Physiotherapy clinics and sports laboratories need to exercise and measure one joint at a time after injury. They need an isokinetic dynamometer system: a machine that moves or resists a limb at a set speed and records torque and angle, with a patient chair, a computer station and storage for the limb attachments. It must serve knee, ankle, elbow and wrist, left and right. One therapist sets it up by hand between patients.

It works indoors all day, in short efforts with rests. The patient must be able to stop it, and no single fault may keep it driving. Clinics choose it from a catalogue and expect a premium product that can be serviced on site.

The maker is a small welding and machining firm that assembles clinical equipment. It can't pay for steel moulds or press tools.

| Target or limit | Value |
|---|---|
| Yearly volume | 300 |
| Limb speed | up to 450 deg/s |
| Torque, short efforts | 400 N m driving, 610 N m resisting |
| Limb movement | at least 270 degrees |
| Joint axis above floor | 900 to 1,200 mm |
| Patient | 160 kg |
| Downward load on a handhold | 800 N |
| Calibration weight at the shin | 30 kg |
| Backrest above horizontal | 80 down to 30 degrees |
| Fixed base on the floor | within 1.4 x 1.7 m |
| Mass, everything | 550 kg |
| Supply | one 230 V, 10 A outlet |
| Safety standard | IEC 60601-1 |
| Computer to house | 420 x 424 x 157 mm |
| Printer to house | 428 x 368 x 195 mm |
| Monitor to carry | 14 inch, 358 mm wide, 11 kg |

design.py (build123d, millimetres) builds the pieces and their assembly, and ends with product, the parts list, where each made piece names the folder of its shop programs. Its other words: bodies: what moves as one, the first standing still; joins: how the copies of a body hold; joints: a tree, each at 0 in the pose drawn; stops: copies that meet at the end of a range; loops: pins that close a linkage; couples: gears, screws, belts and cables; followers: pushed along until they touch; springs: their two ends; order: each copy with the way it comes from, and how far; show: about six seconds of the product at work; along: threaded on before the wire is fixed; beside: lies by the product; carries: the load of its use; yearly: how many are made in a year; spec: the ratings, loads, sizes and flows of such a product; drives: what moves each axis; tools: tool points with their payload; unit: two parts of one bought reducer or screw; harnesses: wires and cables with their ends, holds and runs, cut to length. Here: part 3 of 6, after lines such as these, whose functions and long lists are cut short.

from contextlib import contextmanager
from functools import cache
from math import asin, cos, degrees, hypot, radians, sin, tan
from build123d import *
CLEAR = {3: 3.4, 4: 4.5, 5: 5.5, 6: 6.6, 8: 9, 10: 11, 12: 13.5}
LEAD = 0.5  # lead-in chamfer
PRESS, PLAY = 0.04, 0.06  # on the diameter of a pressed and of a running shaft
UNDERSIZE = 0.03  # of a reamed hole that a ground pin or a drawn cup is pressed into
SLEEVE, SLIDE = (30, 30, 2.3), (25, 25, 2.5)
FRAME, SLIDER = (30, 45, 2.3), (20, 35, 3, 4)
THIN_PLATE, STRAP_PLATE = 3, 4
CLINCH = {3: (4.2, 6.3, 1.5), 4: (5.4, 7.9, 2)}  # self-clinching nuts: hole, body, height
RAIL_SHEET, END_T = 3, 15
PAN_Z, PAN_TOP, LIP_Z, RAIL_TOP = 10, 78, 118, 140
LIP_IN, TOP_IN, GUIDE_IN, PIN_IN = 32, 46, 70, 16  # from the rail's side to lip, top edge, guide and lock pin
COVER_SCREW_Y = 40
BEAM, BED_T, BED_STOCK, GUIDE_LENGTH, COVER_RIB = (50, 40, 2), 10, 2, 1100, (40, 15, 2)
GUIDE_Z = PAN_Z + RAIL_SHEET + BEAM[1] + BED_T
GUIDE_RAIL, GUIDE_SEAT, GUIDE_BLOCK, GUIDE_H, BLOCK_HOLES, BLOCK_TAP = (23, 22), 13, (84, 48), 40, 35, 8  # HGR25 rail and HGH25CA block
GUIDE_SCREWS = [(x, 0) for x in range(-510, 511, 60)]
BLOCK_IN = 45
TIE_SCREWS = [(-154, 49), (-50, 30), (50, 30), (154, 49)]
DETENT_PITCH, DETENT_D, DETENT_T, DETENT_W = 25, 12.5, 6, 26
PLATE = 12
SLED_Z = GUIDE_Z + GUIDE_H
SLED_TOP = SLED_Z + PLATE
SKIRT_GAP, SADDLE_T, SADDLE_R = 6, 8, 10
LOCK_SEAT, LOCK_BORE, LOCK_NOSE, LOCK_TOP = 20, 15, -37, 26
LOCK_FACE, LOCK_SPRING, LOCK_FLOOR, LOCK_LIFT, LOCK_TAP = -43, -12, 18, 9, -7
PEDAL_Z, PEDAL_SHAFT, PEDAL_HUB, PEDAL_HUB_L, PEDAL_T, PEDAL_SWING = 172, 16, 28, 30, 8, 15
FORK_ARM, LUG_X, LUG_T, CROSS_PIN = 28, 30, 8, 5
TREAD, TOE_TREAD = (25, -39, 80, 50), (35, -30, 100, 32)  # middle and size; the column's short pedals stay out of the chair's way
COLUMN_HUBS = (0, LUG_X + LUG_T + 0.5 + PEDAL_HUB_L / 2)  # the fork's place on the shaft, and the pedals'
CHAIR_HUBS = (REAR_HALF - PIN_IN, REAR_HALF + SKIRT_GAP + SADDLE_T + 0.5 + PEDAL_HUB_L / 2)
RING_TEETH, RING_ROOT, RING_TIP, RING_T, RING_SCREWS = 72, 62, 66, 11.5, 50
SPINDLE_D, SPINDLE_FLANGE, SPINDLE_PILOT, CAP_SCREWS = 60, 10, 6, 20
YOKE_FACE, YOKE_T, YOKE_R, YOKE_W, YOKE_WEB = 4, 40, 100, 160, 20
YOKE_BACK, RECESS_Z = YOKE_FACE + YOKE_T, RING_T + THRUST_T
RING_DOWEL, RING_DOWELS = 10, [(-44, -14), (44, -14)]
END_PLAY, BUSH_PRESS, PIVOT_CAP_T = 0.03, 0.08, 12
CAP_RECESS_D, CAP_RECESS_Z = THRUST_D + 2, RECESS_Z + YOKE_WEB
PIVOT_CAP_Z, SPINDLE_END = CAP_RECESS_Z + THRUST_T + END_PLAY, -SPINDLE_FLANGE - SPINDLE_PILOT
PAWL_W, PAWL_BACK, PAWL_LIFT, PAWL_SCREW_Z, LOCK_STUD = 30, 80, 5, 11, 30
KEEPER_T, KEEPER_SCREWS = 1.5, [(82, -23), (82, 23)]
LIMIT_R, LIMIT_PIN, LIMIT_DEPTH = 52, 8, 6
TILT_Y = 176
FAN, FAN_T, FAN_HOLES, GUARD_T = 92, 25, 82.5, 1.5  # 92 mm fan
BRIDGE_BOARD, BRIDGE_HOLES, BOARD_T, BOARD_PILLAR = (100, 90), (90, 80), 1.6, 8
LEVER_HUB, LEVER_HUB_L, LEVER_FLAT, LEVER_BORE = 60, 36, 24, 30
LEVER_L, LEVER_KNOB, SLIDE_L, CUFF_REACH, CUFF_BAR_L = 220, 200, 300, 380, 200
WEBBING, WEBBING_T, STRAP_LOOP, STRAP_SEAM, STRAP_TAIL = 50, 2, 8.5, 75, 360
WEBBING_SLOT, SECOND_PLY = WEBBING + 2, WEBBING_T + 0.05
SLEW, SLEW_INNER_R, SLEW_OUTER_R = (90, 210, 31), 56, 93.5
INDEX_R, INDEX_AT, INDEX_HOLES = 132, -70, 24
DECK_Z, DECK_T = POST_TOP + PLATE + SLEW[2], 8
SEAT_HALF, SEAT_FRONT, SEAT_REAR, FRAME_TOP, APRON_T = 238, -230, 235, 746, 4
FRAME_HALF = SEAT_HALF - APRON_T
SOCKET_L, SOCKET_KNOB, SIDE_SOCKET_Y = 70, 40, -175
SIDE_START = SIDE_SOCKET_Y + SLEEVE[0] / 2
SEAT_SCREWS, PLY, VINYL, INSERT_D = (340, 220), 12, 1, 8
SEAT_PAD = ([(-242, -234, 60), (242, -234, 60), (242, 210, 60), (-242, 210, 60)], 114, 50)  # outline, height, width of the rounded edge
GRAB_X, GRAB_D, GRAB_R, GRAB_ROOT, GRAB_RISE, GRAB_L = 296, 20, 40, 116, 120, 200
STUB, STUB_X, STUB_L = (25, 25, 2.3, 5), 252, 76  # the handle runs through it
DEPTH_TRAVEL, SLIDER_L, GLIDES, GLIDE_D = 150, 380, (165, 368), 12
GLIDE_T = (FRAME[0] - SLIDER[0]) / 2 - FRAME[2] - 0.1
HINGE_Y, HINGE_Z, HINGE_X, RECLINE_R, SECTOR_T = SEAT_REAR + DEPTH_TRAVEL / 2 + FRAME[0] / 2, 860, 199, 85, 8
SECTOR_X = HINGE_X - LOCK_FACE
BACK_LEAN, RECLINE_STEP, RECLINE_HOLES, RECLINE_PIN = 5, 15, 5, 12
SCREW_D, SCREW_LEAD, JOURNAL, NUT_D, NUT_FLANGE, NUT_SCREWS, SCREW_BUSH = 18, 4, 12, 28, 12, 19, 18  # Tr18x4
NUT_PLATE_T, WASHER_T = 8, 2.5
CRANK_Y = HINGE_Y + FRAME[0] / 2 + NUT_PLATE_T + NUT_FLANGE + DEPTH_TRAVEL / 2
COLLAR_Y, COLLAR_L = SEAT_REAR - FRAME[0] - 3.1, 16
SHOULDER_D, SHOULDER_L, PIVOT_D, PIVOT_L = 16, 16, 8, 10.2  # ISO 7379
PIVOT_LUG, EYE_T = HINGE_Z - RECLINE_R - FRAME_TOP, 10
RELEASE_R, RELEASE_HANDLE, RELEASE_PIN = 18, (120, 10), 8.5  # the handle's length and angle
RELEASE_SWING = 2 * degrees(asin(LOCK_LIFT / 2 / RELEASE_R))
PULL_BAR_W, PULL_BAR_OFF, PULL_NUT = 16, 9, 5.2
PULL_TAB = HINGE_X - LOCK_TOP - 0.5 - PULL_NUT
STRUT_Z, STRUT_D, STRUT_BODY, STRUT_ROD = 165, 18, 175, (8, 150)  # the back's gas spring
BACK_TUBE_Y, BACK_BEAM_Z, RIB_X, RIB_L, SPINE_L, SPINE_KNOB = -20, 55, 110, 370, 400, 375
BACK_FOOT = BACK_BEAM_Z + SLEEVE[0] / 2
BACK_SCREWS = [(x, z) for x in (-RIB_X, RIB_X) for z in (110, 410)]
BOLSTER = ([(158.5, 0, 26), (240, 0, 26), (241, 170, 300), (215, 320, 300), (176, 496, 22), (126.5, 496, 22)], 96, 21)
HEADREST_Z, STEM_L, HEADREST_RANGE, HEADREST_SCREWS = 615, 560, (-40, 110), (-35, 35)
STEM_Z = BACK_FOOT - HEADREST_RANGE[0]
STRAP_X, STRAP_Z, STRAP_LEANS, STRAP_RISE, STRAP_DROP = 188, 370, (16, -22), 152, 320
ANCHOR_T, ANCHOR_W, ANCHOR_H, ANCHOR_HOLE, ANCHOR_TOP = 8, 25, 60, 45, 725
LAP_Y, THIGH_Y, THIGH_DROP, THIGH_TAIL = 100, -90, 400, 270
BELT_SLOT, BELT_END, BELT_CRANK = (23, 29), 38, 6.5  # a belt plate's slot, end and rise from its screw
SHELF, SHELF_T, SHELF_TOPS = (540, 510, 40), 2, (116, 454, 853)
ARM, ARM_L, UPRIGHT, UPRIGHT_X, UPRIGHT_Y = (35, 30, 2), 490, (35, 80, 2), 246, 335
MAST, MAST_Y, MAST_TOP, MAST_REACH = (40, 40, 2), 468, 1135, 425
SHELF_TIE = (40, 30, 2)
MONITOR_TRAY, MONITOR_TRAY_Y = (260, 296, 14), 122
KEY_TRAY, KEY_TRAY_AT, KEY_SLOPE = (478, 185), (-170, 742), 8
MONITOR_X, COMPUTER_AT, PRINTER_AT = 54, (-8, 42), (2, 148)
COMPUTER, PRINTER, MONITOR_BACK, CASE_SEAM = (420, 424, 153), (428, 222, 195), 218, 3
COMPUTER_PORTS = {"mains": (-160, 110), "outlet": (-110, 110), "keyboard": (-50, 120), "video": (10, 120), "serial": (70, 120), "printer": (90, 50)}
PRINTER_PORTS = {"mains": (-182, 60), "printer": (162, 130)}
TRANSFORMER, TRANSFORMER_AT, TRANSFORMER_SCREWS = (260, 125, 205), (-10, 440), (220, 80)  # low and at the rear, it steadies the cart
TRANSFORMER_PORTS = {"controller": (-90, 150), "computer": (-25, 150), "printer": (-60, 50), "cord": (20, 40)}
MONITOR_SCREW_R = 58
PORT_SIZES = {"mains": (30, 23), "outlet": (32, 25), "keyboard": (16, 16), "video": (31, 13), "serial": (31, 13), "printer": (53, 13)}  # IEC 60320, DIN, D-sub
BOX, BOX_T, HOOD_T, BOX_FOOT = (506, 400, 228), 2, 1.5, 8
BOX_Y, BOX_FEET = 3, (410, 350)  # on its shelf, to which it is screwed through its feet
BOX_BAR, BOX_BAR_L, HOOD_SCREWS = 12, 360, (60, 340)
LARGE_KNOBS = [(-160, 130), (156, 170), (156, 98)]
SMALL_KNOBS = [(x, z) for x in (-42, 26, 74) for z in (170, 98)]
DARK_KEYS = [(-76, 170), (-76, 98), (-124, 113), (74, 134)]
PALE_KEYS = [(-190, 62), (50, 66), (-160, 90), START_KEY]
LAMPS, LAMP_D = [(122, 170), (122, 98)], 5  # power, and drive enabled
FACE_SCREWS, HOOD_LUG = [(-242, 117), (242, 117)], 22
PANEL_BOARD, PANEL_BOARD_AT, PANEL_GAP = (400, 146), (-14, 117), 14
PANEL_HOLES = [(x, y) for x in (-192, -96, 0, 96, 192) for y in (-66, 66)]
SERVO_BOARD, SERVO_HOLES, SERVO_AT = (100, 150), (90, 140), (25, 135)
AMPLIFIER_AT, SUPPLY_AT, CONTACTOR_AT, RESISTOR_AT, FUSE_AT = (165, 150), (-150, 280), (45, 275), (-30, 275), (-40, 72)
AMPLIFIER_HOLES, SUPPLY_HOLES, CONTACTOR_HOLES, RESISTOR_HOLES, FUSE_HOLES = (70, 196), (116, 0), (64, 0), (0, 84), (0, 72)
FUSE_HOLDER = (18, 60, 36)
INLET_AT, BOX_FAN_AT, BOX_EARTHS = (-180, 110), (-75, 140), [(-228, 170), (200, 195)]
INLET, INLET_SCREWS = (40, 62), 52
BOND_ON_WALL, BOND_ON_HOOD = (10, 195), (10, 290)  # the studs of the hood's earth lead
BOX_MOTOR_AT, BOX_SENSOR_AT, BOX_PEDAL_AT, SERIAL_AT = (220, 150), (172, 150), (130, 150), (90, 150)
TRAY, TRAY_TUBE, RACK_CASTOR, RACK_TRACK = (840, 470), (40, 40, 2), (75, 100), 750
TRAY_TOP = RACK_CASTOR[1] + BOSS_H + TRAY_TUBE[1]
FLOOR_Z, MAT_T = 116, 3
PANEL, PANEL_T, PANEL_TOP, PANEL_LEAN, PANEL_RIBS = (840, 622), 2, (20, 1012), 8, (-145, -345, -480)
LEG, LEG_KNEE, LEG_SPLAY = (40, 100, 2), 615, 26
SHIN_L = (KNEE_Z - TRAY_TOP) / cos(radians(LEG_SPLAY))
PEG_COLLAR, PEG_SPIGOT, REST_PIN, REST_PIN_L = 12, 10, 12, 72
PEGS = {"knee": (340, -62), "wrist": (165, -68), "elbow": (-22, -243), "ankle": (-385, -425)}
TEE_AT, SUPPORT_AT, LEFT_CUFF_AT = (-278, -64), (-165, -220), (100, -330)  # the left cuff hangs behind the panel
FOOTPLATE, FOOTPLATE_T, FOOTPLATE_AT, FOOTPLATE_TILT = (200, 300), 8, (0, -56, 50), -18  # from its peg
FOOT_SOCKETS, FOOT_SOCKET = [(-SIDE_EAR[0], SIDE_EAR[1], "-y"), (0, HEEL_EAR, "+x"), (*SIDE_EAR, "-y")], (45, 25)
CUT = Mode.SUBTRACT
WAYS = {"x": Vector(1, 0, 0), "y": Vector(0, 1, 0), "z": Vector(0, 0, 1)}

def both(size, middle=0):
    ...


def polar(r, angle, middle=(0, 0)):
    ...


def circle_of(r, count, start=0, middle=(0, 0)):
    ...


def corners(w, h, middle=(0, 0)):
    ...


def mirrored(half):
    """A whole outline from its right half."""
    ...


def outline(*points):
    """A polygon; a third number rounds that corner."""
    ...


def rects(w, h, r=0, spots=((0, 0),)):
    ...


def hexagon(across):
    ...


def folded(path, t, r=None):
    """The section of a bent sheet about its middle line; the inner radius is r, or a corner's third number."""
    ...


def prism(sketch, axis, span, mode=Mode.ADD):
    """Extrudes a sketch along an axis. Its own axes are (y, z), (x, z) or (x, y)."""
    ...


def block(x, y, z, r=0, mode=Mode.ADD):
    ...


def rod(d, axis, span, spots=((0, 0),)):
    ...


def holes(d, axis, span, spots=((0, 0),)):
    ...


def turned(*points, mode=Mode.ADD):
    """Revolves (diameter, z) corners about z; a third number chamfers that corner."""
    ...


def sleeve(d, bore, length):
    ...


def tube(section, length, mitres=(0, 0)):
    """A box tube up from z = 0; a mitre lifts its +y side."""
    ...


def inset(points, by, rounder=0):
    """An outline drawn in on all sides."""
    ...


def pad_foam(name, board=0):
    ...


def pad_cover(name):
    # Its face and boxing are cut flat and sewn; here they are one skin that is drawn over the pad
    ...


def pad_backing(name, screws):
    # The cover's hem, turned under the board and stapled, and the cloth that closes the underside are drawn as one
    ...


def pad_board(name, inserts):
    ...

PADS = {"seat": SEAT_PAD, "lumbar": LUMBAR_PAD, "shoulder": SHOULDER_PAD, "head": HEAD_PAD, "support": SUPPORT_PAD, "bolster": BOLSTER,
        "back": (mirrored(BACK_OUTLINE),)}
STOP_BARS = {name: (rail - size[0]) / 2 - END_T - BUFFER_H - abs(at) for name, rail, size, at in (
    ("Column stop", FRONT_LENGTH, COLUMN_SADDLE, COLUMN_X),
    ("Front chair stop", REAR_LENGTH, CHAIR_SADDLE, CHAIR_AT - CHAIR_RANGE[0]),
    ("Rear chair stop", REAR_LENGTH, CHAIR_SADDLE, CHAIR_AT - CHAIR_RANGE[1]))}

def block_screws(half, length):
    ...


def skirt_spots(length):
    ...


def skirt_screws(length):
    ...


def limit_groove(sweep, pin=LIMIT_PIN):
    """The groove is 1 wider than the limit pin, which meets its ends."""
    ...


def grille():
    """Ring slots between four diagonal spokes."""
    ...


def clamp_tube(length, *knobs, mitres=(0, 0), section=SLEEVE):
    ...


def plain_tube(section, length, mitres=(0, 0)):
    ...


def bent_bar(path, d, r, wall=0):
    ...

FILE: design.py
def make_seat_deck():
    with BuildPart() as deck:
        block(both(2 * (FRAME_HALF - FRAME[0])), (SEAT_FRONT + APRON_T + SOCKET_L, 156), (0, DECK_T))
        holes(80, "z", (0, DECK_T))
        holes(CLEAR[8], "z", (0, DECK_T), circle_of(SLEW_INNER_R, 6))
        holes(DETENT_D, "z", (0, DECK_T), circle_of(INDEX_R, INDEX_HOLES, INDEX_AT))
        holes(CLEAR[6], "z", (0, DECK_T), corners(*SEAT_SCREWS))
    return deck.part


def make_seat_apron():
    x, y, mouth = SEAT_HALF - APRON_T / 2, SEAT_FRONT + APRON_T / 2, SLIDE[0] + 0.6
    with BuildPart() as apron:
        prism(folded(mirrored([(x, -110), (x, y)]), APRON_T), "z", both(FRAME[1]))
        prism(rects(mouth, mouth, 2), "y", both(APRON_T, y), CUT)
        prism(rects(mouth, mouth, 2, [(SIDE_SOCKET_Y, 0)]), "x", both(2 * SEAT_HALF), CUT)
    return apron.part


def make_seat_side():
    return plain_tube(FRAME, SEAT_REAR - SIDE_START)


def make_seat_rear_bar():
    length = 2 * (FRAME_HALF - FRAME[0])
    with BuildPart() as bar:
        tube(FRAME, length)
        holes(SCREW_BUSH, "x", both(FRAME[0]), [(0, length / 2)])
    return bar.part


def make_socket():
    return clamp_tube(SOCKET_L, SOCKET_KNOB)


def make_seat_spacer():
    with BuildPart() as spacer:
        sleeve(20, CLEAR[6], FRAME_TOP - DECK_Z - DECK_T)
    return spacer.part


def make_strap_anchor():
    with BuildPart() as tab:
        prism(outline(*mirrored([(ANCHOR_W / 2, -ANCHOR_H, 8), (ANCHOR_W / 2, 0)])), "z", (-ANCHOR_T, 0))
        holes(8, "z", (-ANCHOR_T, 0), [(0, -ANCHOR_HOLE)])
    return tab.part


def make_seat_board():
    return pad_board("seat", corners(*SEAT_SCREWS))


def make_seat_backing():
    return pad_backing("seat", corners(*SEAT_SCREWS))


def make_seat_foam():
    return pad_foam("seat", PLY)


def make_seat_cover():
    return pad_cover("seat")


def make_handle_stub():
    return plain_tube(STUB, STUB_L)


def grab_path(side):
    """The bar itself runs on into the seat's socket, inside its stub."""
    return [(-side * GRAB_ROOT, 0, 0), (0, 0, 0), (0, 0, GRAB_RISE), (0, GRAB_L, GRAB_RISE)]


def make_grab_handle():
    return bent_bar(grab_path(1), GRAB_D, GRAB_R)


def make_left_grab_handle():
    return other_hand(make_grab_handle())


def make_slider_tube():
    with BuildPart() as slider:
        tube(SLIDER, SLIDER_L)
        for axis in "xy":
            holes(CLEAR[6], axis, both(2 * SLIDER[1]), [(0, z) for z in GLIDES])
    return slider.part


def make_glide():
    """Its head is picked by thickness, to suit the bore of the seat's side."""
    stem = CLEAR[6] + 0.1
    with BuildPart() as glide:
        turned((0, -SLIDER[2] - 1), (stem, -SLIDER[2] - 1, LEAD), (stem, 0), (GLIDE_D, 0), (GLIDE_D, GLIDE_T, LEAD), (0, GLIDE_T))
    return glide.part


def make_slider_bar():
    with BuildPart() as bar:
        tube(FRAME, 2 * FRAME_HALF)
        holes(NUT_D + 1, "x", both(FRAME[0]), [(0, FRAME_HALF)])
        holes(CLEAR[5], "x", (0, FRAME[0]), corners(0, 2 * NUT_SCREWS, (0, FRAME_HALF)))
    return bar.part


def make_nut_plate():
    with BuildPart() as plate:
        prism(rects(90, FRAME[1], 4), "z", (0, NUT_PLATE_T))
        holes(NUT_D + 1, "z", (0, NUT_PLATE_T))
        holes(5, "z", (0, NUT_PLATE_T), circle_of(NUT_SCREWS, 2))
    return plate.part


def make_hinge_plate():
    foot = FRAME_TOP - HINGE_Z
    with BuildPart() as plate:
        prism(outline(*mirrored([(15, foot), (28, foot + 22, 10), (28, 28, 27)])), "x", both(PLATE))
        holes(SHOULDER_D, "x", both(PLATE))
        holes(LOCK_SEAT, "x", both(PLATE), [(0, -RECLINE_R)])
        holes(RECLINE_PIN - UNDERSIZE, "x", both(PLATE), [(0, -LIMIT_R)])
    return plate.part


def make_lead_screw():
    """Along z, which is the seat's y."""
    journal = JOURNAL - PLAY
    with BuildPart() as screw:
        turned((0, COLLAR_Y - COLLAR_L), (journal, COLLAR_Y - COLLAR_L, LEAD), (journal, SEAT_REAR + WASHER_T), (SCREW_D, SEAT_REAR + WASHER_T), (SCREW_D, CRANK_Y, LEAD),
               (journal, CRANK_Y), (journal, CRANK_Y + COLLAR_L, LEAD), (0, CRANK_Y + COLLAR_L))
        holes(CROSS_PIN, "x", both(SCREW_D), [(0, COLLAR_Y - COLLAR_L / 2), (0, CRANK_Y + COLLAR_L / 2)])
    return screw.part


def make_lead_nut():
    with BuildPart() as nut:
        rod(48, "z", (0, NUT_FLANGE))
        rod(NUT_D, "z", (-32, 0))
        holes(SCREW_D + 0.1, "z", (-32, NUT_FLANGE))
        holes(CLEAR[5], "z", (0, NUT_FLANGE), circle_of(NUT_SCREWS, 2))
    return nut.part


def make_screw_bush():
    with BuildPart() as bush:
        turned((JOURNAL, -3, 0.3), (25, -3, 0.3), (25, 0), (SCREW_BUSH + PRESS, 0), (SCREW_BUSH + PRESS, FRAME[0], LEAD), (JOURNAL, FRAME[0], 0.3))
    return bush.part


def make_screw_collar():
    with BuildPart() as collar:
        sleeve(PEDAL_HUB, JOURNAL, COLLAR_L)
        holes(CROSS_PIN, "x", both(PEDAL_HUB), [(0, COLLAR_L / 2)])
    return collar.part


def make_crank():
    with BuildPart() as crank:
        turned((0, 0), (PEDAL_HUB, 0, 1), (PEDAL_HUB, 26, 2), (0, 26))
        prism(rects(90, 20, 10, [(-35, 0)]), "z", (17, 25))
        rod(20, "z", (25, 85), [(-70, 0)])
        fillet(crank.edges().sort_by(Axis.Z)[-1], 6)
        holes(JOURNAL, "z", (0, COLLAR_L + 0.5))
        holes(CROSS_PIN, "x", both(PEDAL_HUB), [(0, COLLAR_L / 2)])
    return crank.part


def make_recline_sector():
    angles = [BACK_LEAN - 90 + RECLINE_STEP * k for k in range(RECLINE_HOLES)]
    rim = [(*polar(RECLINE_R + 19, a), 14 if k in (0, 6) else 80) for k, a in enumerate([angles[0] - 12, *angles, angles[-1] + 12])]
    with BuildPart() as sector:
        prism(outline(*rim, (6, BACK_FOOT + 8, 10), (-43, BACK_FOOT + 8, 8), (-36, -10, 40)), "x", both(SECTOR_T))
        holes(DETENT_D, "x", both(SECTOR_T), [polar(RECLINE_R, a) for a in angles])
        holes(20.2, "x", both(SECTOR_T))
        prism(limit_groove((angles[0], angles[-1]), RECLINE_PIN), "x", both(SECTOR_T), CUT)
    return sector.part


def make_hinge_boss():
    length = SECTOR_X - HINGE_X - SHOULDER_L + 0.5
    with BuildPart() as boss:
        turned((12, -6, LEAD), (20, -6, LEAD), (20, 0), (30, 0), (30, length, 1), (12, length, LEAD))
    return boss.part


def shoulder_screw(d, length, thread, thread_l, head, head_h):
    with BuildPart() as screw:
        turned((0, -length - thread_l), (thread, -length - thread_l, 1), (thread, -length), (d - PLAY, -length), (d - PLAY, 0), (head, 0), (head, head_h, 1), (0, head_h))
        prism(hexagon(d / 2), "z", (0.45 * head_h, head_h), CUT)
    return screw.part


def make_shoulder_screw():
    return shoulder_screw(SHOULDER_D, SHOULDER_L, 12, 18, 24, 11)


def make_pivot_screw():
    return shoulder_screw(PIVOT_D, PIVOT_L, 6, 11, 13, 5.5)


def make_pivot_lug():
    with BuildPart() as lug:
        prism(outline(*mirrored([(15, -PIVOT_LUG), (11, 11, 10)])), "z", (-LUG_T, 0))
        holes(6, "z", (-LUG_T, 0))
    return lug.part


RELEASE_PINS = circle_of(RELEASE_R, 2, 90 - RELEASE_SWING / 2)


def make_release_lever():
    """Lifted with one hand, it draws both recline pins."""
    with BuildPart() as lever:
        prism(Rot(0, 0, -RELEASE_SWING / 2) * rects(16, 2 * RELEASE_R + 16, 8), "z", both(EYE_T))
        prism(Rot(0, 0, RELEASE_HANDLE[1]) * rects(RELEASE_HANDLE[0] + 16, 16, 8, [(RELEASE_HANDLE[0] / 2, 0)]), "z", both(EYE_T))
        holes(PIVOT_D, "z", both(EYE_T))
        holes(5, "z", both(EYE_T), RELEASE_PINS)
        holes(6, "z", both(EYE_T), [polar(*RELEASE_HANDLE)])
    return lever.part


def make_pull_bar():
    """Its tab is screwed to a lock pin, and its window lies round a screw's head on the release lever."""
    (x, y), half, tab, z = RELEASE_PINS[0], PULL_BAR_W / 2, PULL_TAB - THIN_PLATE / 2, -PULL_BAR_OFF - THIN_PLATE / 2
    low, high = both(18, y + 0.3)
    with BuildPart() as bar:
        prism(folded([(tab, half), (tab, z), (x - 9, z)], THIN_PLATE), "y", (-half, high))
        prism(outline((PULL_TAB, -half), (PULL_TAB, half), (48, half, 10), (24, high, 10), (x - 9, high, 5), (x - 9, low, 5), (18, low, 5), (42, -half, 10)), "z", (2 * z, half),
              Mode.INTERSECT)
        prism(rects(RELEASE_PIN + 0.4, RELEASE_PIN + 1.2, 3, [(x + 0.2, y + 0.3)]), "z", (2 * z, 0), CUT)
        holes(CLEAR[6], "x", both(THIN_PLATE, tab))
    return bar.part


def strut_eye():
    rod(16, "x", both(EYE_T))
    block(both(EYE_T), both(EYE_T), (0, 18))
    holes(PIVOT_D, "x", both(EYE_T))


def make_back_spring():
    with BuildPart() as cylinder:
        strut_eye()
        turned((0, 18), (STRUT_D, 18, 2), (STRUT_D, STRUT_BODY, 1), (STRUT_ROD[0] + 0.1, STRUT_BODY), (STRUT_ROD[0] + 0.1, 30), (0, 30))
    return cylinder.part


def make_back_spring_rod():
    with BuildPart() as piston:
        strut_eye()
        rod(STRUT_ROD[0], "z", (18, STRUT_ROD[1]))
    return piston.part


def make_back_beam():
    return plain_tube(SLEEVE, 2 * SECTOR_X)


def wall_screw_holes(spots):
    """The head passes the tube's rear wall and bears on its front wall."""
    holes(CLEAR[6], "y", (-SLEEVE[0], 0), spots)
    holes(11, "y", (0, SLEEVE[0]), spots)


def make_back_rib():
    with BuildPart() as rib:
        tube(SLEEVE, RIB_L)
        wall_screw_holes([(0, z - BACK_FOOT) for _, z in BACK_SCREWS[:2]])
    return rib.part


def make_spine():
    return clamp_tube(SPINE_L, SPINE_KNOB)


def make_back_tie():
    """The shoulder straps are anchored to its ends."""
    with BuildPart() as tie:
        prism(rects(2 * STRAP_X + 30, 40, 10), "z", (0, ANCHOR_T))
        holes(8, "z", (0, ANCHOR_T), corners(2 * STRAP_X, 0))
    return tie.part


def make_back_board():
    return pad_board("back", BACK_SCREWS)


def make_back_backing():
    return pad_backing("back", BACK_SCREWS)


def make_back_boxing():
    with BuildPart() as band:
        prism(inset(PADS["back"][0], 0), "z", (0, PLY))
        prism(inset(PADS["back"][0], VINYL), "z", (0, PLY), CUT)
        block(both(VINYL), both(4 * VINYL), (0, PLY), mode=CUT)  # closing seam
    return band.part


def make_lumbar_foam():
    return pad_foam("lumbar")


def make_lumbar_cover():
    return pad_cover("lumbar")


def make_shoulder_foam():
    return pad_foam("shoulder")


def make_shoulder_cover():
    return pad_cover("shoulder")


def other_hand(part):
    with BuildPart() as left:
        mirror(part, Plane.YZ)
    return left.part


def make_left_bolster_foam():
    return other_hand(pad_foam("bolster"))


def make_left_bolster_cover():
    return other_hand(pad_cover("bolster"))


def make_right_bolster_foam():
    return pad_foam("bolster")


def make_right_bolster_cover():
    return pad_cover("bolster")


def make_headrest_stem():
    with BuildPart() as stem:
        tube(SLIDE, STEM_L)
        wall_screw_holes([(0, HEADREST_Z + z - STEM_Z) for z in HEADREST_SCREWS])
    return stem.part


def make_headrest_board():
    return pad_board("head", [(0, z) for z in HEADREST_SCREWS])


def make_headrest_backing():
    return pad_backing("head", [(0, z) for z in HEADREST_SCREWS])


def make_headrest_foam():
    return pad_foam("head", PLY)


def make_headrest_cover():
    return pad_cover("head")


STRAP_BED = BELT_CRANK - STRAP_LOOP / 2
STRAP_FRONT = -ANCHOR_T - SLEEVE[0] - VINYL - PLY - BOLSTER[1] - 2
LAP_RISE, LAP_END = FRAME_TOP + VINYL + SEAT_PAD[1] + 1 - ANCHOR_TOP + ANCHOR_HOLE, -415

# Each strap's middle line in (y, z) from its screw, and the radius of its bends
STRAPS = {"Shoulder strap": ([(STRAP_RISE, STRAP_BED, 16), (STRAP_RISE, STRAP_FRONT), (-STRAP_DROP, STRAP_FRONT)], 24),
          "Lap belt": ([(LAP_RISE, STRAP_BED), (LAP_RISE, LAP_END)], 45),
          "Thigh strap": ([(THIGH_DROP, STRAP_BED)], 10)}  # folded up, it hangs clear of the carriage

# Round the bar of the belt plate, and back on itself under a box stitch
SEWN_LOOP = [(y, STRAP_BED + z, WEBBING_T) for y, z in ((BELT_END + 12 + STRAP_SEAM, SECOND_PLY), (BELT_END + 12, SECOND_PLY), (BELT_END + 2, STRAP_LOOP),
                                                        (BELT_SLOT[1] - WEBBING_T / 2, STRAP_LOOP), (BELT_SLOT[1] - WEBBING_T / 2, 0))]


def strap_end(name):
    """The end of a strap, the way that it runs there, and the side to which it is folded back."""
    before, end = (Vector(*p[:2]) for p in [*SEWN_LOOP, *STRAPS[name][0]][-2:])
    run = (end - before).normalized()
    return end, run, Vector(-run.Y, run.X)


def webbing(name):
    """It goes round the tongue's locking bar; the length that a patient takes up lies doubled on the strap."""
    (path, r), (end, run, side) = STRAPS[name], strap_end(name)
    near, far, tail = SECOND_PLY, STRAP_LOOP, THIGH_TAIL if name == "Thigh strap" else STRAP_TAIL
    folds = [(0, 0), (0, far), (16, far), (23, near), (tail, near), (tail, far), (30, far)]
    if name == "Thigh strap":  # two more plies take it round the cushion and both thighs of an athlete, with a tail to pull
        third, fourth = (far + k * (far - near) for k in (1, 2))
        folds += [(30, third), (tail, third), (tail, fourth), (tail / 2, fourth)]
    loop = [end + side * off - run * back for back, off in folds]
    with BuildPart() as strap:
        prism(folded([*SEWN_LOOP, *path[:-1], *((p.X, p.Y, WEBBING_T) for p in loop)], WEBBING_T, r), "x", both(WEBBING))
    return strap.part


def make_shoulder_strap():
    return webbing("Shoulder strap")


def make_lap_belt():
    return webbing("Lap belt")


def make_thigh_strap():
    return webbing("Thigh strap")


def make_belt_plate():
    mid, half = THIN_PLATE / 2, WEBBING_SLOT / 2 + 7
    with BuildPart() as plate:
        prism(folded([(-14, mid), (11, mid), (19, BELT_CRANK), (BELT_END, BELT_CRANK)], THIN_PLATE), "x", both(2 * half))
        prism(outline(*mirrored([(10, -14, 8), (half, 18, 8), (half, BELT_END, 6)])), "z", (0, 2 * BELT_CRANK), Mode.INTERSECT)
        block(both(WEBBING_SLOT), BELT_SLOT, (0, 2 * BELT_CRANK), 1, CUT)
        holes(8.4, "z", (0, THIN_PLATE))
    return plate.part


def make_tongue():
    span = both(STRAP_LOOP - WEBBING_T, STRAP_LOOP / 2)
    with BuildPart() as tongue:
        block(both(WEBBING + 12), (-10, 14), span, 4)
        block(both(WEBBING + 1), (-WEBBING_T, 1.5 * WEBBING_T), span, mode=CUT)
        prism(rects(8, span[1] - span[0], WEBBING_T, [(4 + WEBBING_T / 2, STRAP_LOOP / 2)]), "x", both(WEBBING + 1))
        prism(outline((10, span[0]), (21.5, span[0]), (21.5, 2), (15.6, span[1], WEBBING_T), (10, span[1])), "x", both(WEBBING + 1))
        block(both(22), (-36, -5), both(2.5, STRAP_LOOP / 2), 4)
        block(both(10), (-30, -20), span, 2, CUT)
    return tongue.part


def make_buckle():
    with BuildPart() as buckle:
        block(both(22), (-11, 14), (0, 4), 4)
        block(both(22), (9, 14), (0, 10))
        block(both(40), (12, 58), (6, 22), 6)
        block(both(24), (36, 58), (12, 15), mode=CUT)
        block(both(26), (30, 50), (22, 24), 3)
        holes(8.4, "z", (0, 4))
    return buckle.part


# ---------------------------------------------------------------- cart


def tray(size, t):
    """A sheet with its top at z = 0 and four flanges folded down."""
    w, d, h = size
    relief = 2 * t + 0.5
    with BuildPart() as pan:
        for axis, across, along in (("y", w, d), ("x", d, w)):
            prism(folded(mirrored([((across - t) / 2, -h), ((across - t) / 2, -t / 2)]), t), axis, both(along - 2 * relief))
    return pan.part

def make_shelf():
    """All three are punched alike, for the transformer and for the controller."""
    middle = SHELF[1] / 2
    with BuildPart() as shelf:
        add(tray(SHELF, SHELF_T))
        holes(CLEAR[6], "z", (-SHELF_T, 0), corners(*TRANSFORMER_SCREWS, (TRANSFORMER_AT[0], TRANSFORMER_AT[1] - middle)))
        holes(CLEAR[4], "z", (-SHELF_T, 0), corners(*BOX_FEET, (0, BOX_Y + BOX[1] / 2 - middle)))
    return shelf.part


def make_monitor_tray():
    with BuildPart() as plate:
        add(tray(MONITOR_TRAY, SHELF_T))
        holes(CLEAR[5], "z", (-SHELF_T, 0), circle_of(MONITOR_SCREW_R, 3, 60, (MONITOR_X, 0)))
    return plate.part


def make_shelf_arm():
    return plain_tube(ARM, ARM_L)


def make_shelf_tie():
    return plain_tube(SHELF_TIE, 2 * UPRIGHT_X - ARM[0])


def make_lower_upright():
    return plain_tube(UPRIGHT, SHELF_TOPS[1] - SHELF_TOPS[0] - SHELF_T - ARM[1])


def make_upper_upright():
    return plain_tube(UPRIGHT, SHELF_TOPS[2] - SHELF_TOPS[1] - SHELF_T - ARM[1])


def make_mast():
    return plain_tube(MAST, MAST_TOP - MAST[1] / 2 - SHELF_TOPS[2], (0, 45))


def make_mast_arm():
    return plain_tube(MAST, MAST_REACH, (-45, 0))


def make_mast_plug():
    with BuildPart() as cap:
        prism(rects(*MAST[:2], 2 * MAST[2]), "z", (0, 4))
        prism(rects(MAST[0] - 2 * MAST[2] + PLAY, MAST[1] - 2 * MAST[2] + PLAY, MAST[2]), "z", (-12, 0))
    return cap.part


def make_tray_pad():
    with BuildPart() as pad:
        block(both(30), both(180), (0, PLATE))
    return pad.part


KEY_TIP = polar(STRAP_PLATE / 2, KEY_SLOPE - 90, polar(20, KEY_SLOPE, KEY_TRAY_AT))
KEY_KNEE = polar(230, KEY_SLOPE, KEY_TIP)


def make_keyboard_bracket():
    top = SHELF_TOPS[2] - SHELF_T - STRAP_PLATE / 2
    with BuildPart() as bracket:
        prism(folded([KEY_TIP, KEY_KNEE, (KEY_KNEE[0], top), (KEY_KNEE[0] + 90, top)], STRAP_PLATE), "x", both(130))
    return bracket.part


def make_keyboard_tray():
    with BuildPart() as plate:
        prism(folded([(1, 14), (1, 1), (KEY_TRAY[1], 1)], SHELF_T), "x", both(KEY_TRAY[0]))
    return plate.part


def make_keyboard():
    rows = [18 + 19 * k for k in range(5)]
    keys = [(-203 + 19 * k, y) for k in range(15) for y in [*rows[1:], 126]] + [(146 + 19 * k, y) for k in range(4) for y in rows]
    keys += [(85.5 + 19 * k, y) for k in range(3) for y in (rows[0], rows[3], rows[4], 126)] + [(x, rows[0]) for x in (-203, -184, -165, 25, 44, 63)]
    with BuildPart() as keyboard:
        block(both(472), (0, 166), (0, 15), 6)
        prism(rects(15, 15, 0, keys), "z", (15, 22))
        block((-152, 12), both(15, rows[0]), (15, 22))
    return keyboard.part


def make_monitor():
    """Origin under the middle of its foot."""
    with BuildPart() as monitor:
        loft([Plane.XZ.offset(-y) * rects(w, h, r, [(0, z)]) for y, w, h, r, z in
              ((-154, 358, 274, 8, 190), (-90, 358, 274, 8, 190), (64, 298, 240, 25, 177), (MONITOR_BACK, 212, 180, 25, 160))], ruled=True)
        loft([Plane.XZ.offset(-y) * rects(w, h, 6, [(0, 192)]) for y, w, h in ((-154, 263, 200), (-144, 255, 192))], mode=CUT)
        block(both(244), (-132, 96), (28, 64), 12)
        turned((0, 0), (148, 0), (148, 10, 3), (106, 15), (128, 28), (0, 28))
        prism(rects(160, 4, 0, [(0, z) for z in range(135, 226, 15)]), "y", (MONITOR_BACK - 3, MONITOR_BACK), CUT)
        rod(12, "y", (-156, -154), [(148, 73)])
        holes(5, "z", (0, 10), circle_of(MONITOR_SCREW_R, 3, 60))
    return monitor.part


def make_screen():
    with BuildPart() as screen:
        prism(rects(254, 191, 6, [(0, 192)]), "y", (-148, -144))
        chamfer(screen.faces().sort_by(Axis.Y)[0].edges(), 3)
    return screen.part


def ports(spots, back):
    for name, spot in spots.items():
        prism(rects(*PORT_SIZES[name], 3, [spot]), "y", (back, back + 2))


def make_computer():
    w, d, h = COMPUTER
    with BuildPart() as case:
        prism(rects(w, h, 4, [(0, h / 2 + 4)]), "y", (0, d))
        rod(24, "z", (0, 4), corners(w - 60, d - 60, (0, d / 2)))
        block((23, 174), (0, 3), (19, 151), mode=CUT)
        prism(rects(147, 41, 0, [(98.5, z) for z in (42, 85, 128)]), "y", (0, 3))  # drive bays
        block((48, 148), (0, 8), (127, 131), mode=CUT)
        block(both(CASE_SEAM, -64), (0, CASE_SEAM), (4, h + 4), mode=CUT)
        block((-w / 2, -64), (0, CASE_SEAM), both(CASE_SEAM, 22), mode=CUT)
        rod(6, "y", (-1, 0), [(-18, 92)])  # lamp
        prism(rects(14, 9, 2, [(191, 130), (191, 102)]), "y", (-2, 0))
        ports(COMPUTER_PORTS, d)
    return case.part


def make_printer():
    w, d, h = PRINTER
    bay, lid_x, lid_z = (-142, 93), 115, 102
    with BuildPart() as printer:
        prism(outline((0, 0), (d, 0), (d, h, 30), (0, h, 8)), "x", both(w))
        block(bay, (0, 116), (23, lid_z), mode=CUT)
        for x in (bay[0] - 9, bay[1] + 9):
            prism(outline((-132, 0), (0, 0), (0, 96), (-132, 83, 8)), "x", both(18, x))
        block(bay, (-132, 0), (0, 13))
        prism(outline((-138, 30), (116, 42), (116, 46), (-138, 34)), "x", bay)  # paper tray
        block((-48, 5), (-146, -132), (2, 13), 3)
        block(both(CASE_SEAM, lid_x), (0, CASE_SEAM), (0, h), mode=CUT)
        block(both(CASE_SEAM, lid_x), (0, d), (h - CASE_SEAM, h), mode=CUT)
        block((-w / 2, lid_x), (0, CASE_SEAM), (lid_z - CASE_SEAM, lid_z), mode=CUT)
        prism(rects(22, 7, 2, [(-191, 17), (-191, 34)]), "y", (-2, 0))
        ports(PRINTER_PORTS, d)
    return printer.part


def make_transformer():
    """A toroid on edge in a steel case; origin under its middle."""
    (w, d, h), at = TRANSFORMER, TRANSFORMER_PORTS
    rear = (d / 2, d / 2 + 2)
    with BuildPart() as case:
        prism(rects(w, h, 4, [(0, h / 2)]), "y", both(d))
        prism(rects(38, 30, 3, [at["controller"]]), "y", rear)  # IEC 60320 J
        prism(rects(*PORT_SIZES["outlet"], 3, [at["computer"], at["printer"]]), "y", rear)  # IEC 60320 F
        rod(18, "y", rear, [at["cord"]])
        prism(rects(22, 30, 2, [(80, 150)]), "y", rear)  # breaker switch
        holes(6, "z", (0, 12), corners(*TRANSFORMER_SCREWS))
    return case.part


def make_foot_switch():
    with BuildPart() as switch:
        prism(outline((-75, 0), (75, 0), (75, 58, 6), (-10, 58, 10), (-75, 22, 6)), "x", both(176))
        block(both(160), (-75, -70), (8, 11), mode=CUT)
    return switch.part


# ---------------------------------------------------------------- controller

UNIT_SCREWS = [spot for size, at in ((AMPLIFIER_HOLES, AMPLIFIER_AT), (SUPPLY_HOLES, SUPPLY_AT), (CONTACTOR_HOLES, CONTACTOR_AT), (RESISTOR_HOLES, RESISTOR_AT), (FUSE_HOLES, FUSE_AT))
               for spot in corners(*size, at)]
FOOT_SCREWS = corners(*BOX_FEET, (0, BOX[1] / 2))
PANEL_POSTS = [(PANEL_BOARD_AT[0] - x, PANEL_BOARD_AT[1] + y) for x, y in PANEL_HOLES]


def make_controller_chassis():
    w, d, h = BOX
    front, rear, floor, mid = (0, BOX_T), (d - BOX_T, d), (0, BOX_T), BOX_T / 2
    with BuildPart() as chassis:
        prism(folded([(mid, h - 2), (mid, mid), (d - mid, mid), (d - mid, h - 2)], BOX_T), "x", both(w))
        holes(7.5, "y", front, LARGE_KNOBS + SMALL_KNOBS)
        holes(16.6, "y", front, DARK_KEYS)
        holes(12.6, "y", front, PALE_KEYS)
        holes(LAMP_D + 0.6, "y", front, LAMPS)
        holes(CLEAR[4], "y", front, FACE_SCREWS)
        holes(4.2, "y", front, PANEL_POSTS)
        holes(4.2, "z", floor, corners(*SERVO_HOLES, SERVO_AT))
        holes(CLINCH[4][0], "z", floor, UNIT_SCREWS + FOOT_SCREWS)
        for size, spot in ((20, BOX_MOTOR_AT), (16, BOX_SENSOR_AT), (12, BOX_PEDAL_AT), (12, SERIAL_AT), *((6, at) for at in BOX_EARTHS)):
            holes(size + 0.3, "y", rear, [spot])
        prism(rects(INLET[0] + 1, INLET[1] + 1, 2, [INLET_AT]), "y", rear, CUT)
        holes(CLINCH[3][0], "y", rear, corners(INLET_SCREWS, 0, INLET_AT))
        holes(4, "y", rear, [BOND_ON_WALL])
        prism(Pos(*BOX_FAN_AT) * grille(), "y", rear, CUT)
        holes(CLEAR[4], "y", rear, corners(FAN_HOLES, FAN_HOLES, BOX_FAN_AT))
    return chassis.part


def make_controller_hood():
    w, d, h = BOX
    x = (w + HOOD_T) / 2
    with BuildPart() as hood:
        prism(folded(mirrored([(x, 0), (x, h)]), HOOD_T), "y", (-3, d))
        holes(CLEAR[4], "x", both(2 * w), [(y, BOX_T + BOX_BAR / 2) for y in HOOD_SCREWS])
        prism(rects(5, 110, 2.5, [(y, 90) for y in range(290, 370, 10)]), "x", both(2 * w), CUT)
        holes(4, "z", both(HOOD_T, h), [BOND_ON_HOOD])
    return hood.part


def make_hood_bar():
    with BuildPart() as bar:
        block(both(BOX_BAR), both(BOX_BAR_L, BOX[1] / 2), both(BOX_BAR))
        holes(4, "x", both(BOX_BAR), [(y, 0) for y in HOOD_SCREWS])
    return bar.part


def make_hood_lug():
    with BuildPart() as lug:
        block(both(HOOD_LUG), both(HOOD_LUG), (0, STRAP_PLATE))
        holes(4, "z", (0, STRAP_PLATE))
    return lug.part


def bare_board(size, screws):
    with BuildPart() as board:
        prism(rects(*size), "z", (0, BOARD_T))
        holes(3.2, "z", (0, BOARD_T), screws)
    return board.part


def make_bridge_board():
    return bare_board(BRIDGE_BOARD, corners(*BRIDGE_HOLES))


def make_servo_board():
    return bare_board(SERVO_BOARD, corners(*SERVO_HOLES))


def make_panel_board():
    return bare_board(PANEL_BOARD, PANEL_HOLES)


def make_potentiometer():
    with BuildPart() as pot:
        block(both(12), both(12), (-PANEL_GAP, -BOX_T - 2))
        turned((0, -4), (7, -4), (7, 1), (6, 1), (6, 14, LEAD), (0, 14))
    return pot.part


def control_knob(d):
    with BuildPart() as knob:
        turned((6, 2), (d, 2), (d, 5), (d - 4, 6), (d - 5, 19, 1), (0, 19), (0, 14), (6, 14))
        block(both(1), (3, d / 2), (18.5, 19), mode=CUT)
    return knob.part


def make_large_knob():
    return control_knob(35)


def make_small_knob():
    return control_knob(28)


def panel_key(d):
    with BuildPart() as key:
        block(both(12), both(12), (-PANEL_GAP, -6))
        turned((0, -6), (d, -6), (d, 5, 1), (0, 5))
    return key.part


def make_dark_key():
    return panel_key(16)


def make_pale_key():
    return panel_key(12)


def make_lamp():
    with BuildPart() as lamp:
        turned((0, -PANEL_GAP), (7, -PANEL_GAP), (7, -5), (LAMP_D, -5), (LAMP_D, 3, 1.5), (0, 3))
    return lamp.part


def footed_unit(size, screws):
    """A case on a 2 mm foot plate that reaches past its screws."""
    w, d, h = size
    block(both(max(w, screws[0] + 12)), both(max(d, screws[1] + 12)), (0, 2))
    block(both(w), both(d), (2, h), 2)
    holes(CLEAR[4], "z", (0, 2), corners(*screws))


def make_amplifier():
    with BuildPart() as amplifier:
        footed_unit((100, 180, 100), AMPLIFIER_HOLES)
        prism(rects(24, 6, 0, [(38, z) for z in range(16, 96, 11)]), "y", both(180), CUT)
    return amplifier.part


def make_power_supply():
    with BuildPart() as supply:
        footed_unit((99, 82, 32), SUPPLY_HOLES)
    return supply.part


def make_contactor():
    with BuildPart() as contactor:
        footed_unit((46, 76, 62), CONTACTOR_HOLES)
        block(both(46), both(30), (62, 80), 2)
    return contactor.part


def make_braking_resistor():
    with BuildPart() as resistor:
        footed_unit((28, 66, 26), RESISTOR_HOLES)
        prism(rects(2, 6, 0, [(x, 24) for x in (-10, -6, 6, 10)]), "y", both(66), CUT)
    return resistor.part


def make_fuse_holder():
    with BuildPart() as holder:
        footed_unit(FUSE_HOLDER, FUSE_HOLES)
        block(both(14), both(30), (FUSE_HOLDER[2], FUSE_HOLDER[2] + 8), 2)
    return holder.part


def make_mains_inlet():
    with BuildPart() as inlet:
        block(both(INLET_SCREWS + 10), both(INLET[1] + 7), (0, 3), 4)
        block(both(INLET[0]), both(INLET[1]), (-45, 0), 2)
        block(both(34.5), both(27.5, -14), (-15, 3), 2, CUT)  # IEC 60320 C20
        prism(rects(5, 2, 0, [(-6.5, -18), (0, -10), (6.5, -18)]), "z", (-15, 2))
        block(both(20), both(13, 18), (3, 7), 1)
        holes(CLEAR[3], "z", (0, 3), corners(INLET_SCREWS, 0))
    return inlet.part


# ---------------------------------------------------------------- rack


def make_tray_rail():
    return plain_tube(TRAY_TUBE, TRAY[0] - TRAY_TUBE[1], (45, -45))


def make_tray_end():
    return plain_tube(TRAY_TUBE, TRAY[1] - TRAY_TUBE[1], (45, -45))


def make_tray_floor():
    with BuildPart() as floor:
        prism(rects(TRAY[0] - 2 * TRAY_TUBE[1], TRAY[1] - 2 * TRAY_TUBE[1], 2), "z", (0, PANEL_T))
    return floor.part


def make_tray_mat():
    """A liner with its edges turned up; drawn upside down."""
    return tray((TRAY[0] - 2 * TRAY_TUBE[1], TRAY[1] - 2 * TRAY_TUBE[1], TRAY_TOP - FLOOR_Z - PANEL_T), MAT_T)


def make_lower_leg():
    return plain_tube(LEG, SHIN_L, (-LEG_SPLAY, -(LEG_SPLAY + PANEL_LEAN) / 2))


def make_upper_leg():
    return plain_tube(LEG, LEG_KNEE - 22, ((LEG_SPLAY + PANEL_LEAN) / 2, 0))


def make_leg_cap():
    with BuildPart() as cap:
        prism(rects(*LEG[:2], 2 * LEG[2]), "z", (0, PANEL_T))
    return cap.part


REST_PINS = [(TEE_AT[0] + x, TEE_AT[1] - (SLIDE[0] + REST_PIN) / 2) for x in (-120, 22)]


def make_front_panel():
    with BuildPart() as panel:
        block(both(PANEL[0]), (-PANEL[1], 0), (-PANEL_T, 0), 22)
        holes(PEG_SPIGOT + 0.2, "z", (-PANEL_T, 0), PEGS.values())
        holes(REST_PIN + 0.2, "z", (-PANEL_T, 0), REST_PINS)
    return panel.part


def make_rear_panel():
    with BuildPart() as panel:
        block(both(PANEL[0]), (20 - LEG_KNEE, 0), (-PANEL_T, 0), 22)
    return panel.part


def make_rack_post():
    return plain_tube(SLIDE, CUFF_BAR_L)


def make_footplate_post():
    return plain_tube(SLIDE, FOOTPLATE_AT[2] + FOOTPLATE_T + FOOT_SOCKET[0])


def make_socket_pad():
    with BuildPart() as pad:
        block(both(16), both(56), (0, PLATE))
    return pad.part


def make_panel_rib():
    with BuildPart() as rib:
        block(both(PANEL[0] - 8), both(10), (0, PANEL_T), 2)
    return rib.part


def make_peg():
    top = PEG_COLLAR + LEVER_HUB_L - 2
    with BuildPart() as peg:
        turned((0, -PANEL_T), (PEG_SPIGOT, -PANEL_T, 0.3), (PEG_SPIGOT, 0), (45, 0), (45, PEG_COLLAR, LEAD), (LEVER_BORE - 0.2, PEG_COLLAR), (LEVER_BORE - 0.2, top, 2), (0, top))
    return peg.part


def make_rest_pin():
    with BuildPart() as pin:
        rod(REST_PIN, "z", (-PANEL_T, REST_PIN_L))
    return pin.part


# ---------------------------------------------------------------- where each copy goes, in the order of assembly

PLACES, TIES, PIN_SPRINGS, BODIES, JOINS, STEPS, STATE = {}, {}, {}, {"base": []}, [], [[]], [("base", Location())]
FLIP = Rot(180, 0, 0)


def way_of(way):
    return WAYS[way[1]] * int(way[0] + "1") if isinstance(way, str) else Vector(way)


def aim(at, z, y=None):
    """A place with its z, and its y if that matters, along the given ways."""
    z = way_of(z)
    y = way_of(y or ("+y" if abs(z.Z) > 0.9 else "+z"))
    return Plane(at, y.cross(z), z).location


def heading(place, way):
    return [round(v, 5) for v in (place * Pos(way_of(way))).position - place.position]


def last(piece, back=0):
    return f"{piece}-{len(PLACES[piece]) - back}"


def copy_place(name):
    piece, _, number = name.rpartition("-")
    return PLACES[piece][int(number) - 1]


@contextmanager
def on(body=None, frame=Location()):
    """What follows belongs to this body, and is placed in this frame within the present one."""
    STATE.append((body or STATE[-1][0], STATE[-1][1] * frame))
    yield
    STATE.pop()


@contextmanager
def group(name, way, travel):
    """What follows is built aside, and then comes in from that way."""
    STEPS.append([])
    yield
    steps = STEPS.pop()
    STEPS[-1] += [{"group": name, "steps": steps}, {"put": ["@" + name], "from": heading(STATE[-1][1], way), "travel": travel}]


def put(piece, *places, way=None, travel=60, body=None, unit=False, wound=False, **joins):
    """Copies come from a way of the frame, or along their own z. unit: with the last step, as part of one bought unit. A join names a copy, or the last of a piece."""
    frame = STATE[-1][1]
    hosts = [(host if host[-1].isdigit() and "-" in host else last(host), kind) for kind, names in joins.items() for host in names.split(", ")]
    for place in places or [Location()]:
        PLACES.setdefault(piece, []).append(frame * place)
        name = last(piece)
        BODIES.setdefault(body or STATE[-1][0], []).append(name)
        JOINS.extend([name, host, kind] for host, kind in hosts)
        if unit:
            STEPS[-1][-1]["put"].append(name)
        elif wound:
            STEPS[-1].append({"put": [name], "in_place": "wound"})
        elif STEPS[-1]:
            STEPS[-1].append({"put": [name], "from": heading(frame, way) if way else heading(frame * place, "+z"), "travel": travel})
        else:
            STEPS[-1].append({"put": [name]})


def screws(kind, d, length, face, spots=((0, 0),), body=None, travel=0):
    """One step of screws whose heads bear on the face."""
    for k, spot in enumerate(spots):
        put(f"{kind} screw M{d}x{length}", face * Pos(*spot), travel=travel or length + 1, body=body, unit=k > 0)


def comes(**words):
    """The last step has this way in, instead of a straight one."""
    STEPS[-1][-1] = {"put": STEPS[-1][-1]["put"], **words}


def comes_by(*moves):
    """The last step leaves its place by these moves in the present frame."""
    comes(path=[heading(STATE[-1][1], move) for move in moves])


def level(z):
    return Pos(0, 0, z)


def each(spots, z=0):
    return [Pos(x, y, z) for x, y in spots]


def fit_ties(host, out, along, **spots):
    for name, at in spots.items():
        put("Tie mount", aim(at, out, along), travel=15, glue=host)
        TIES[name] = last("Tie mount")


def fit_rail(name, half, length, feet, ends, stops, strip_x):
    pan, floor = f"{name} pan", PAN_Z + RAIL_SHEET
    put(pan)
    buffers = [aim((side * (length / 2 - END_T - STOP_BARS[bar]), 0, SLED_Z + PLATE / 2), (-side, 0, 0)) for side, bar in zip((-1, 1), stops)]
    put("Stud boss", *each(corners(*feet), floor), weld=pan)
    for y in both(2 * (half - GUIDE_IN)):
        put("Beam", aim((-GUIDE_LENGTH / 2, y, floor + BEAM[1] / 2), "+x"), way="+z", weld=pan)
        put("Guide bed", Pos(0, y, GUIDE_Z), weld="Beam")
    if name == "Front":
        put("Tie bar", weld=pan)
        put("Tie rib", *[Pos(x, 0, floor) for x, _ in TIE_SCREWS], weld=f"{pan}, Beam-2")
        put("Cross rib", *[Pos(x, 0, floor) for x, _ in TIE_SCREWS], weld="Beam-1, Beam-2")
    put("Detent strip", Pos(strip_x, half - PIN_IN, SLED_TOP + LOCK_FACE), weld=pan)
    for end, x, bar, place in zip(ends, both(length - END_T), stops, buffers):
        put(end, Pos(x, 0), weld=pan)
        put(bar, place, weld=end)
    put("Levelling foot", *each(corners(*feet)), way="-z")
    put("Buffer", *buffers)


def fit_lock(body, host, spring="Lock spring"):
    put("Lock housing", press=host)
    put(spring, level(LOCK_SPRING), way="-z")
    PIN_SPRINGS[body] = last(spring)
    put("Lock pin", way="-z", body=body)


def secure_lock():
    put("Housing circlip", level(-PLATE) * FLIP, travel=26, snap="Lock housing")


def fit_pedals(name, hubs, pins_from):
    fork, pedal = hubs
    plate, mat, size = ("Pedal", "Tread", TREAD) if name == "Chair" else ("Toe pedal", "Toe tread", TOE_TREAD)
    with on(f"{name.lower()} pedal"):
        with group(f"{name} fork", pins_from, 60):
            put("Pedal hub", aim((fork - PEDAL_HUB_L / 2, 0, 0), "+x", "+y"))
            put("Lifting fork", Pos(fork, 0), weld="Pedal hub")
        put(f"{name} pedal shaft", aim((0, 0, 0), "+x", "+y"), travel=2 * pedal + 30)
        for side in (-1, 1):
            with group(f"{name} pedal {side:+}", (side, 0, 0), 40):
                put("Pedal hub", aim((side * pedal - PEDAL_HUB_L / 2, 0, 0), "+x", "+y"))
                put(plate, aim((side * pedal, 0, 0), (0, 0, side)), weld="Pedal hub")
                put(mat, Pos(side * (pedal + size[0]), size[1], PEDAL_T / 2), glue=plate)
        for back, x in enumerate((pedal, -pedal, fork)):
            put("Spring pin", Pos(x, 0), way=pins_from, press=f"{name} pedal shaft, {last('Pedal hub', back)}")


def fit_carriage(name, rail, half, length, at, size):
    body, blocks = f"{name.lower()} carriage", both(size[0] - 2 * BLOCK_IN, at)
    covered = [spot for spot in GUIDE_SCREWS if min(abs(spot[0] - x) for x in blocks) < GUIDE_BLOCK[0] / 2 + 6]
    for y in both(2 * (half - GUIDE_IN)):
        put("Guide rail", Pos(0, y, GUIDE_Z), travel=120)
        put("Guide block", *[Pos(x, y, GUIDE_Z) for x in blocks], body=body, unit=True)
        screws("Cap", 6, 20, Pos(0, y, GUIDE_Z + GUIDE_SEAT), [spot for spot in GUIDE_SCREWS if spot not in covered])
        screws("Cap", 6, 20, Pos(0, y, GUIDE_Z + GUIDE_SEAT), covered)
        STEPS[-1][-1]["aside"] = {last("Guide block", back): heading(STATE[-1][1], (-size[0] - 20, 0, 0)) for back in (0, 1)}
    with on(body, Pos(at, 0)):
        with group(f"{name} sled", "+z", 100):
            put(f"{name} sled")
            with on(frame=Pos(0, half - PIN_IN, SLED_TOP)):
                fit_lock(f"{name.lower()} pin", f"{name} sled", "Carriage spring")
                secure_lock()
        screws("Cap", 6, 18, level(SLED_TOP), block_screws(half, size[0]))
        put("Fork rest", Pos(0, half - PIN_IN, SLED_TOP + LOCK_TOP))
    with group(f"{rail} rail cover", "+z", 60):
        put(f"{rail} rail cover")
        put("Cover rib", *[aim((-GUIDE_LENGTH / 2, y, RAIL_TOP - RAIL_SHEET - COVER_RIB[1] / 2), "+x") for y in both(2 * COVER_SCREW_Y)], way="-z", weld=f"{rail} rail cover")
    screws("Button", 6, 12, level(RAIL_TOP), corners(length - END_T, 2 * COVER_SCREW_Y))
    with on(body, Pos(at, 0)):
        with group(f"{name} saddle", "+z", 120):
            put(f"{name} saddle")
            if name == "Column":
                with on(frame=Pos(0, half - PIN_IN + FORK_ARM, PEDAL_Z) * Rot(0, 0, 180)):
                    put("Pedal lug", *each(corners(2 * LUG_X + LUG_T, 0)), weld="Column saddle")
                    fit_pedals(name, COLUMN_HUBS, "+z")
            else:
                put("Fascia", *[Rot(0, 0, turn) * Pos(size[0] / 2, 0) for turn in (0, 180)], weld="Chair saddle")
                with on(frame=Pos(FORK_ARM, 0, PEDAL_Z) * Rot(0, 0, 90)):
                    fit_pedals(name, CHAIR_HUBS, "-z")
        for side in (-1, 1):
            put("Saddle shim", *[aim((x, side * (half + SKIRT_GAP), z), (0, side, 0)) for x, z in skirt_spots(size[0])], way="-z", travel=55)
            screws("Button", 6, 20, aim((0, side * (half + SKIRT_GAP + SADDLE_T), 0), (0, side, 0)), skirt_screws(size[0]))
        screws("Cap", 6, 65, Pos(0, half - PIN_IN, PEDAL_Z + PEDAL_T / 2), body=f"{name.lower()} pin")


def fit_lock_ring(name, seat):
    put("Dowel 10x30", *each(RING_DOWELS, -20), press=seat)
    put("Spindle")
    with group(f"{name} ring", "+z", 50):
        put("Lock ring")
        put("Dowel 8x20", Pos(LIMIT_R, 0, 1.5), press="Lock ring")
    screws("Sunk", 8, 35 if name == "swivel" else 100, level(RING_T), circle_of(RING_SCREWS, 4, 45))


def fit_yoke_plate(name, plate, knob):
    put(plate)
    put("Pivot bush", level(RECESS_Z), way="-z", press=plate)
    put("Pivot bush", level(CAP_RECESS_Z) * FLIP, way="+z", press=plate)
    with on(frame=Rot(0, 0, knob)):
        put("Pawl", level(YOKE_FACE + 0.2), way="-z", body=f"{name} pawl")
        put("Pawl keeper", level(YOKE_FACE), way="-z")
        screws("Button", 3, 8, level(YOKE_FACE - KEEPER_T) * FLIP, KEEPER_SCREWS)
        put("Lock knob", aim((PAWL_BACK + LOCK_STUD, 0, PAWL_SCREW_Z), "+x"), body=f"{name} knob")


def fit_pivot_cap():
    put("Pivot shim", level(PIVOT_CAP_Z))
    put("Pivot cap", level(PIVOT_CAP_Z))
    screws("Sunk", 8, 25, level(PIVOT_CAP_Z + PIVOT_CAP_T), circle_of(CAP_SCREWS, 6))


TILT = aim((0, TILT_Y, 0), "+y")
SIDES = [Rot(0, 0, turn) for turn in (0, 90, 180, 270)]
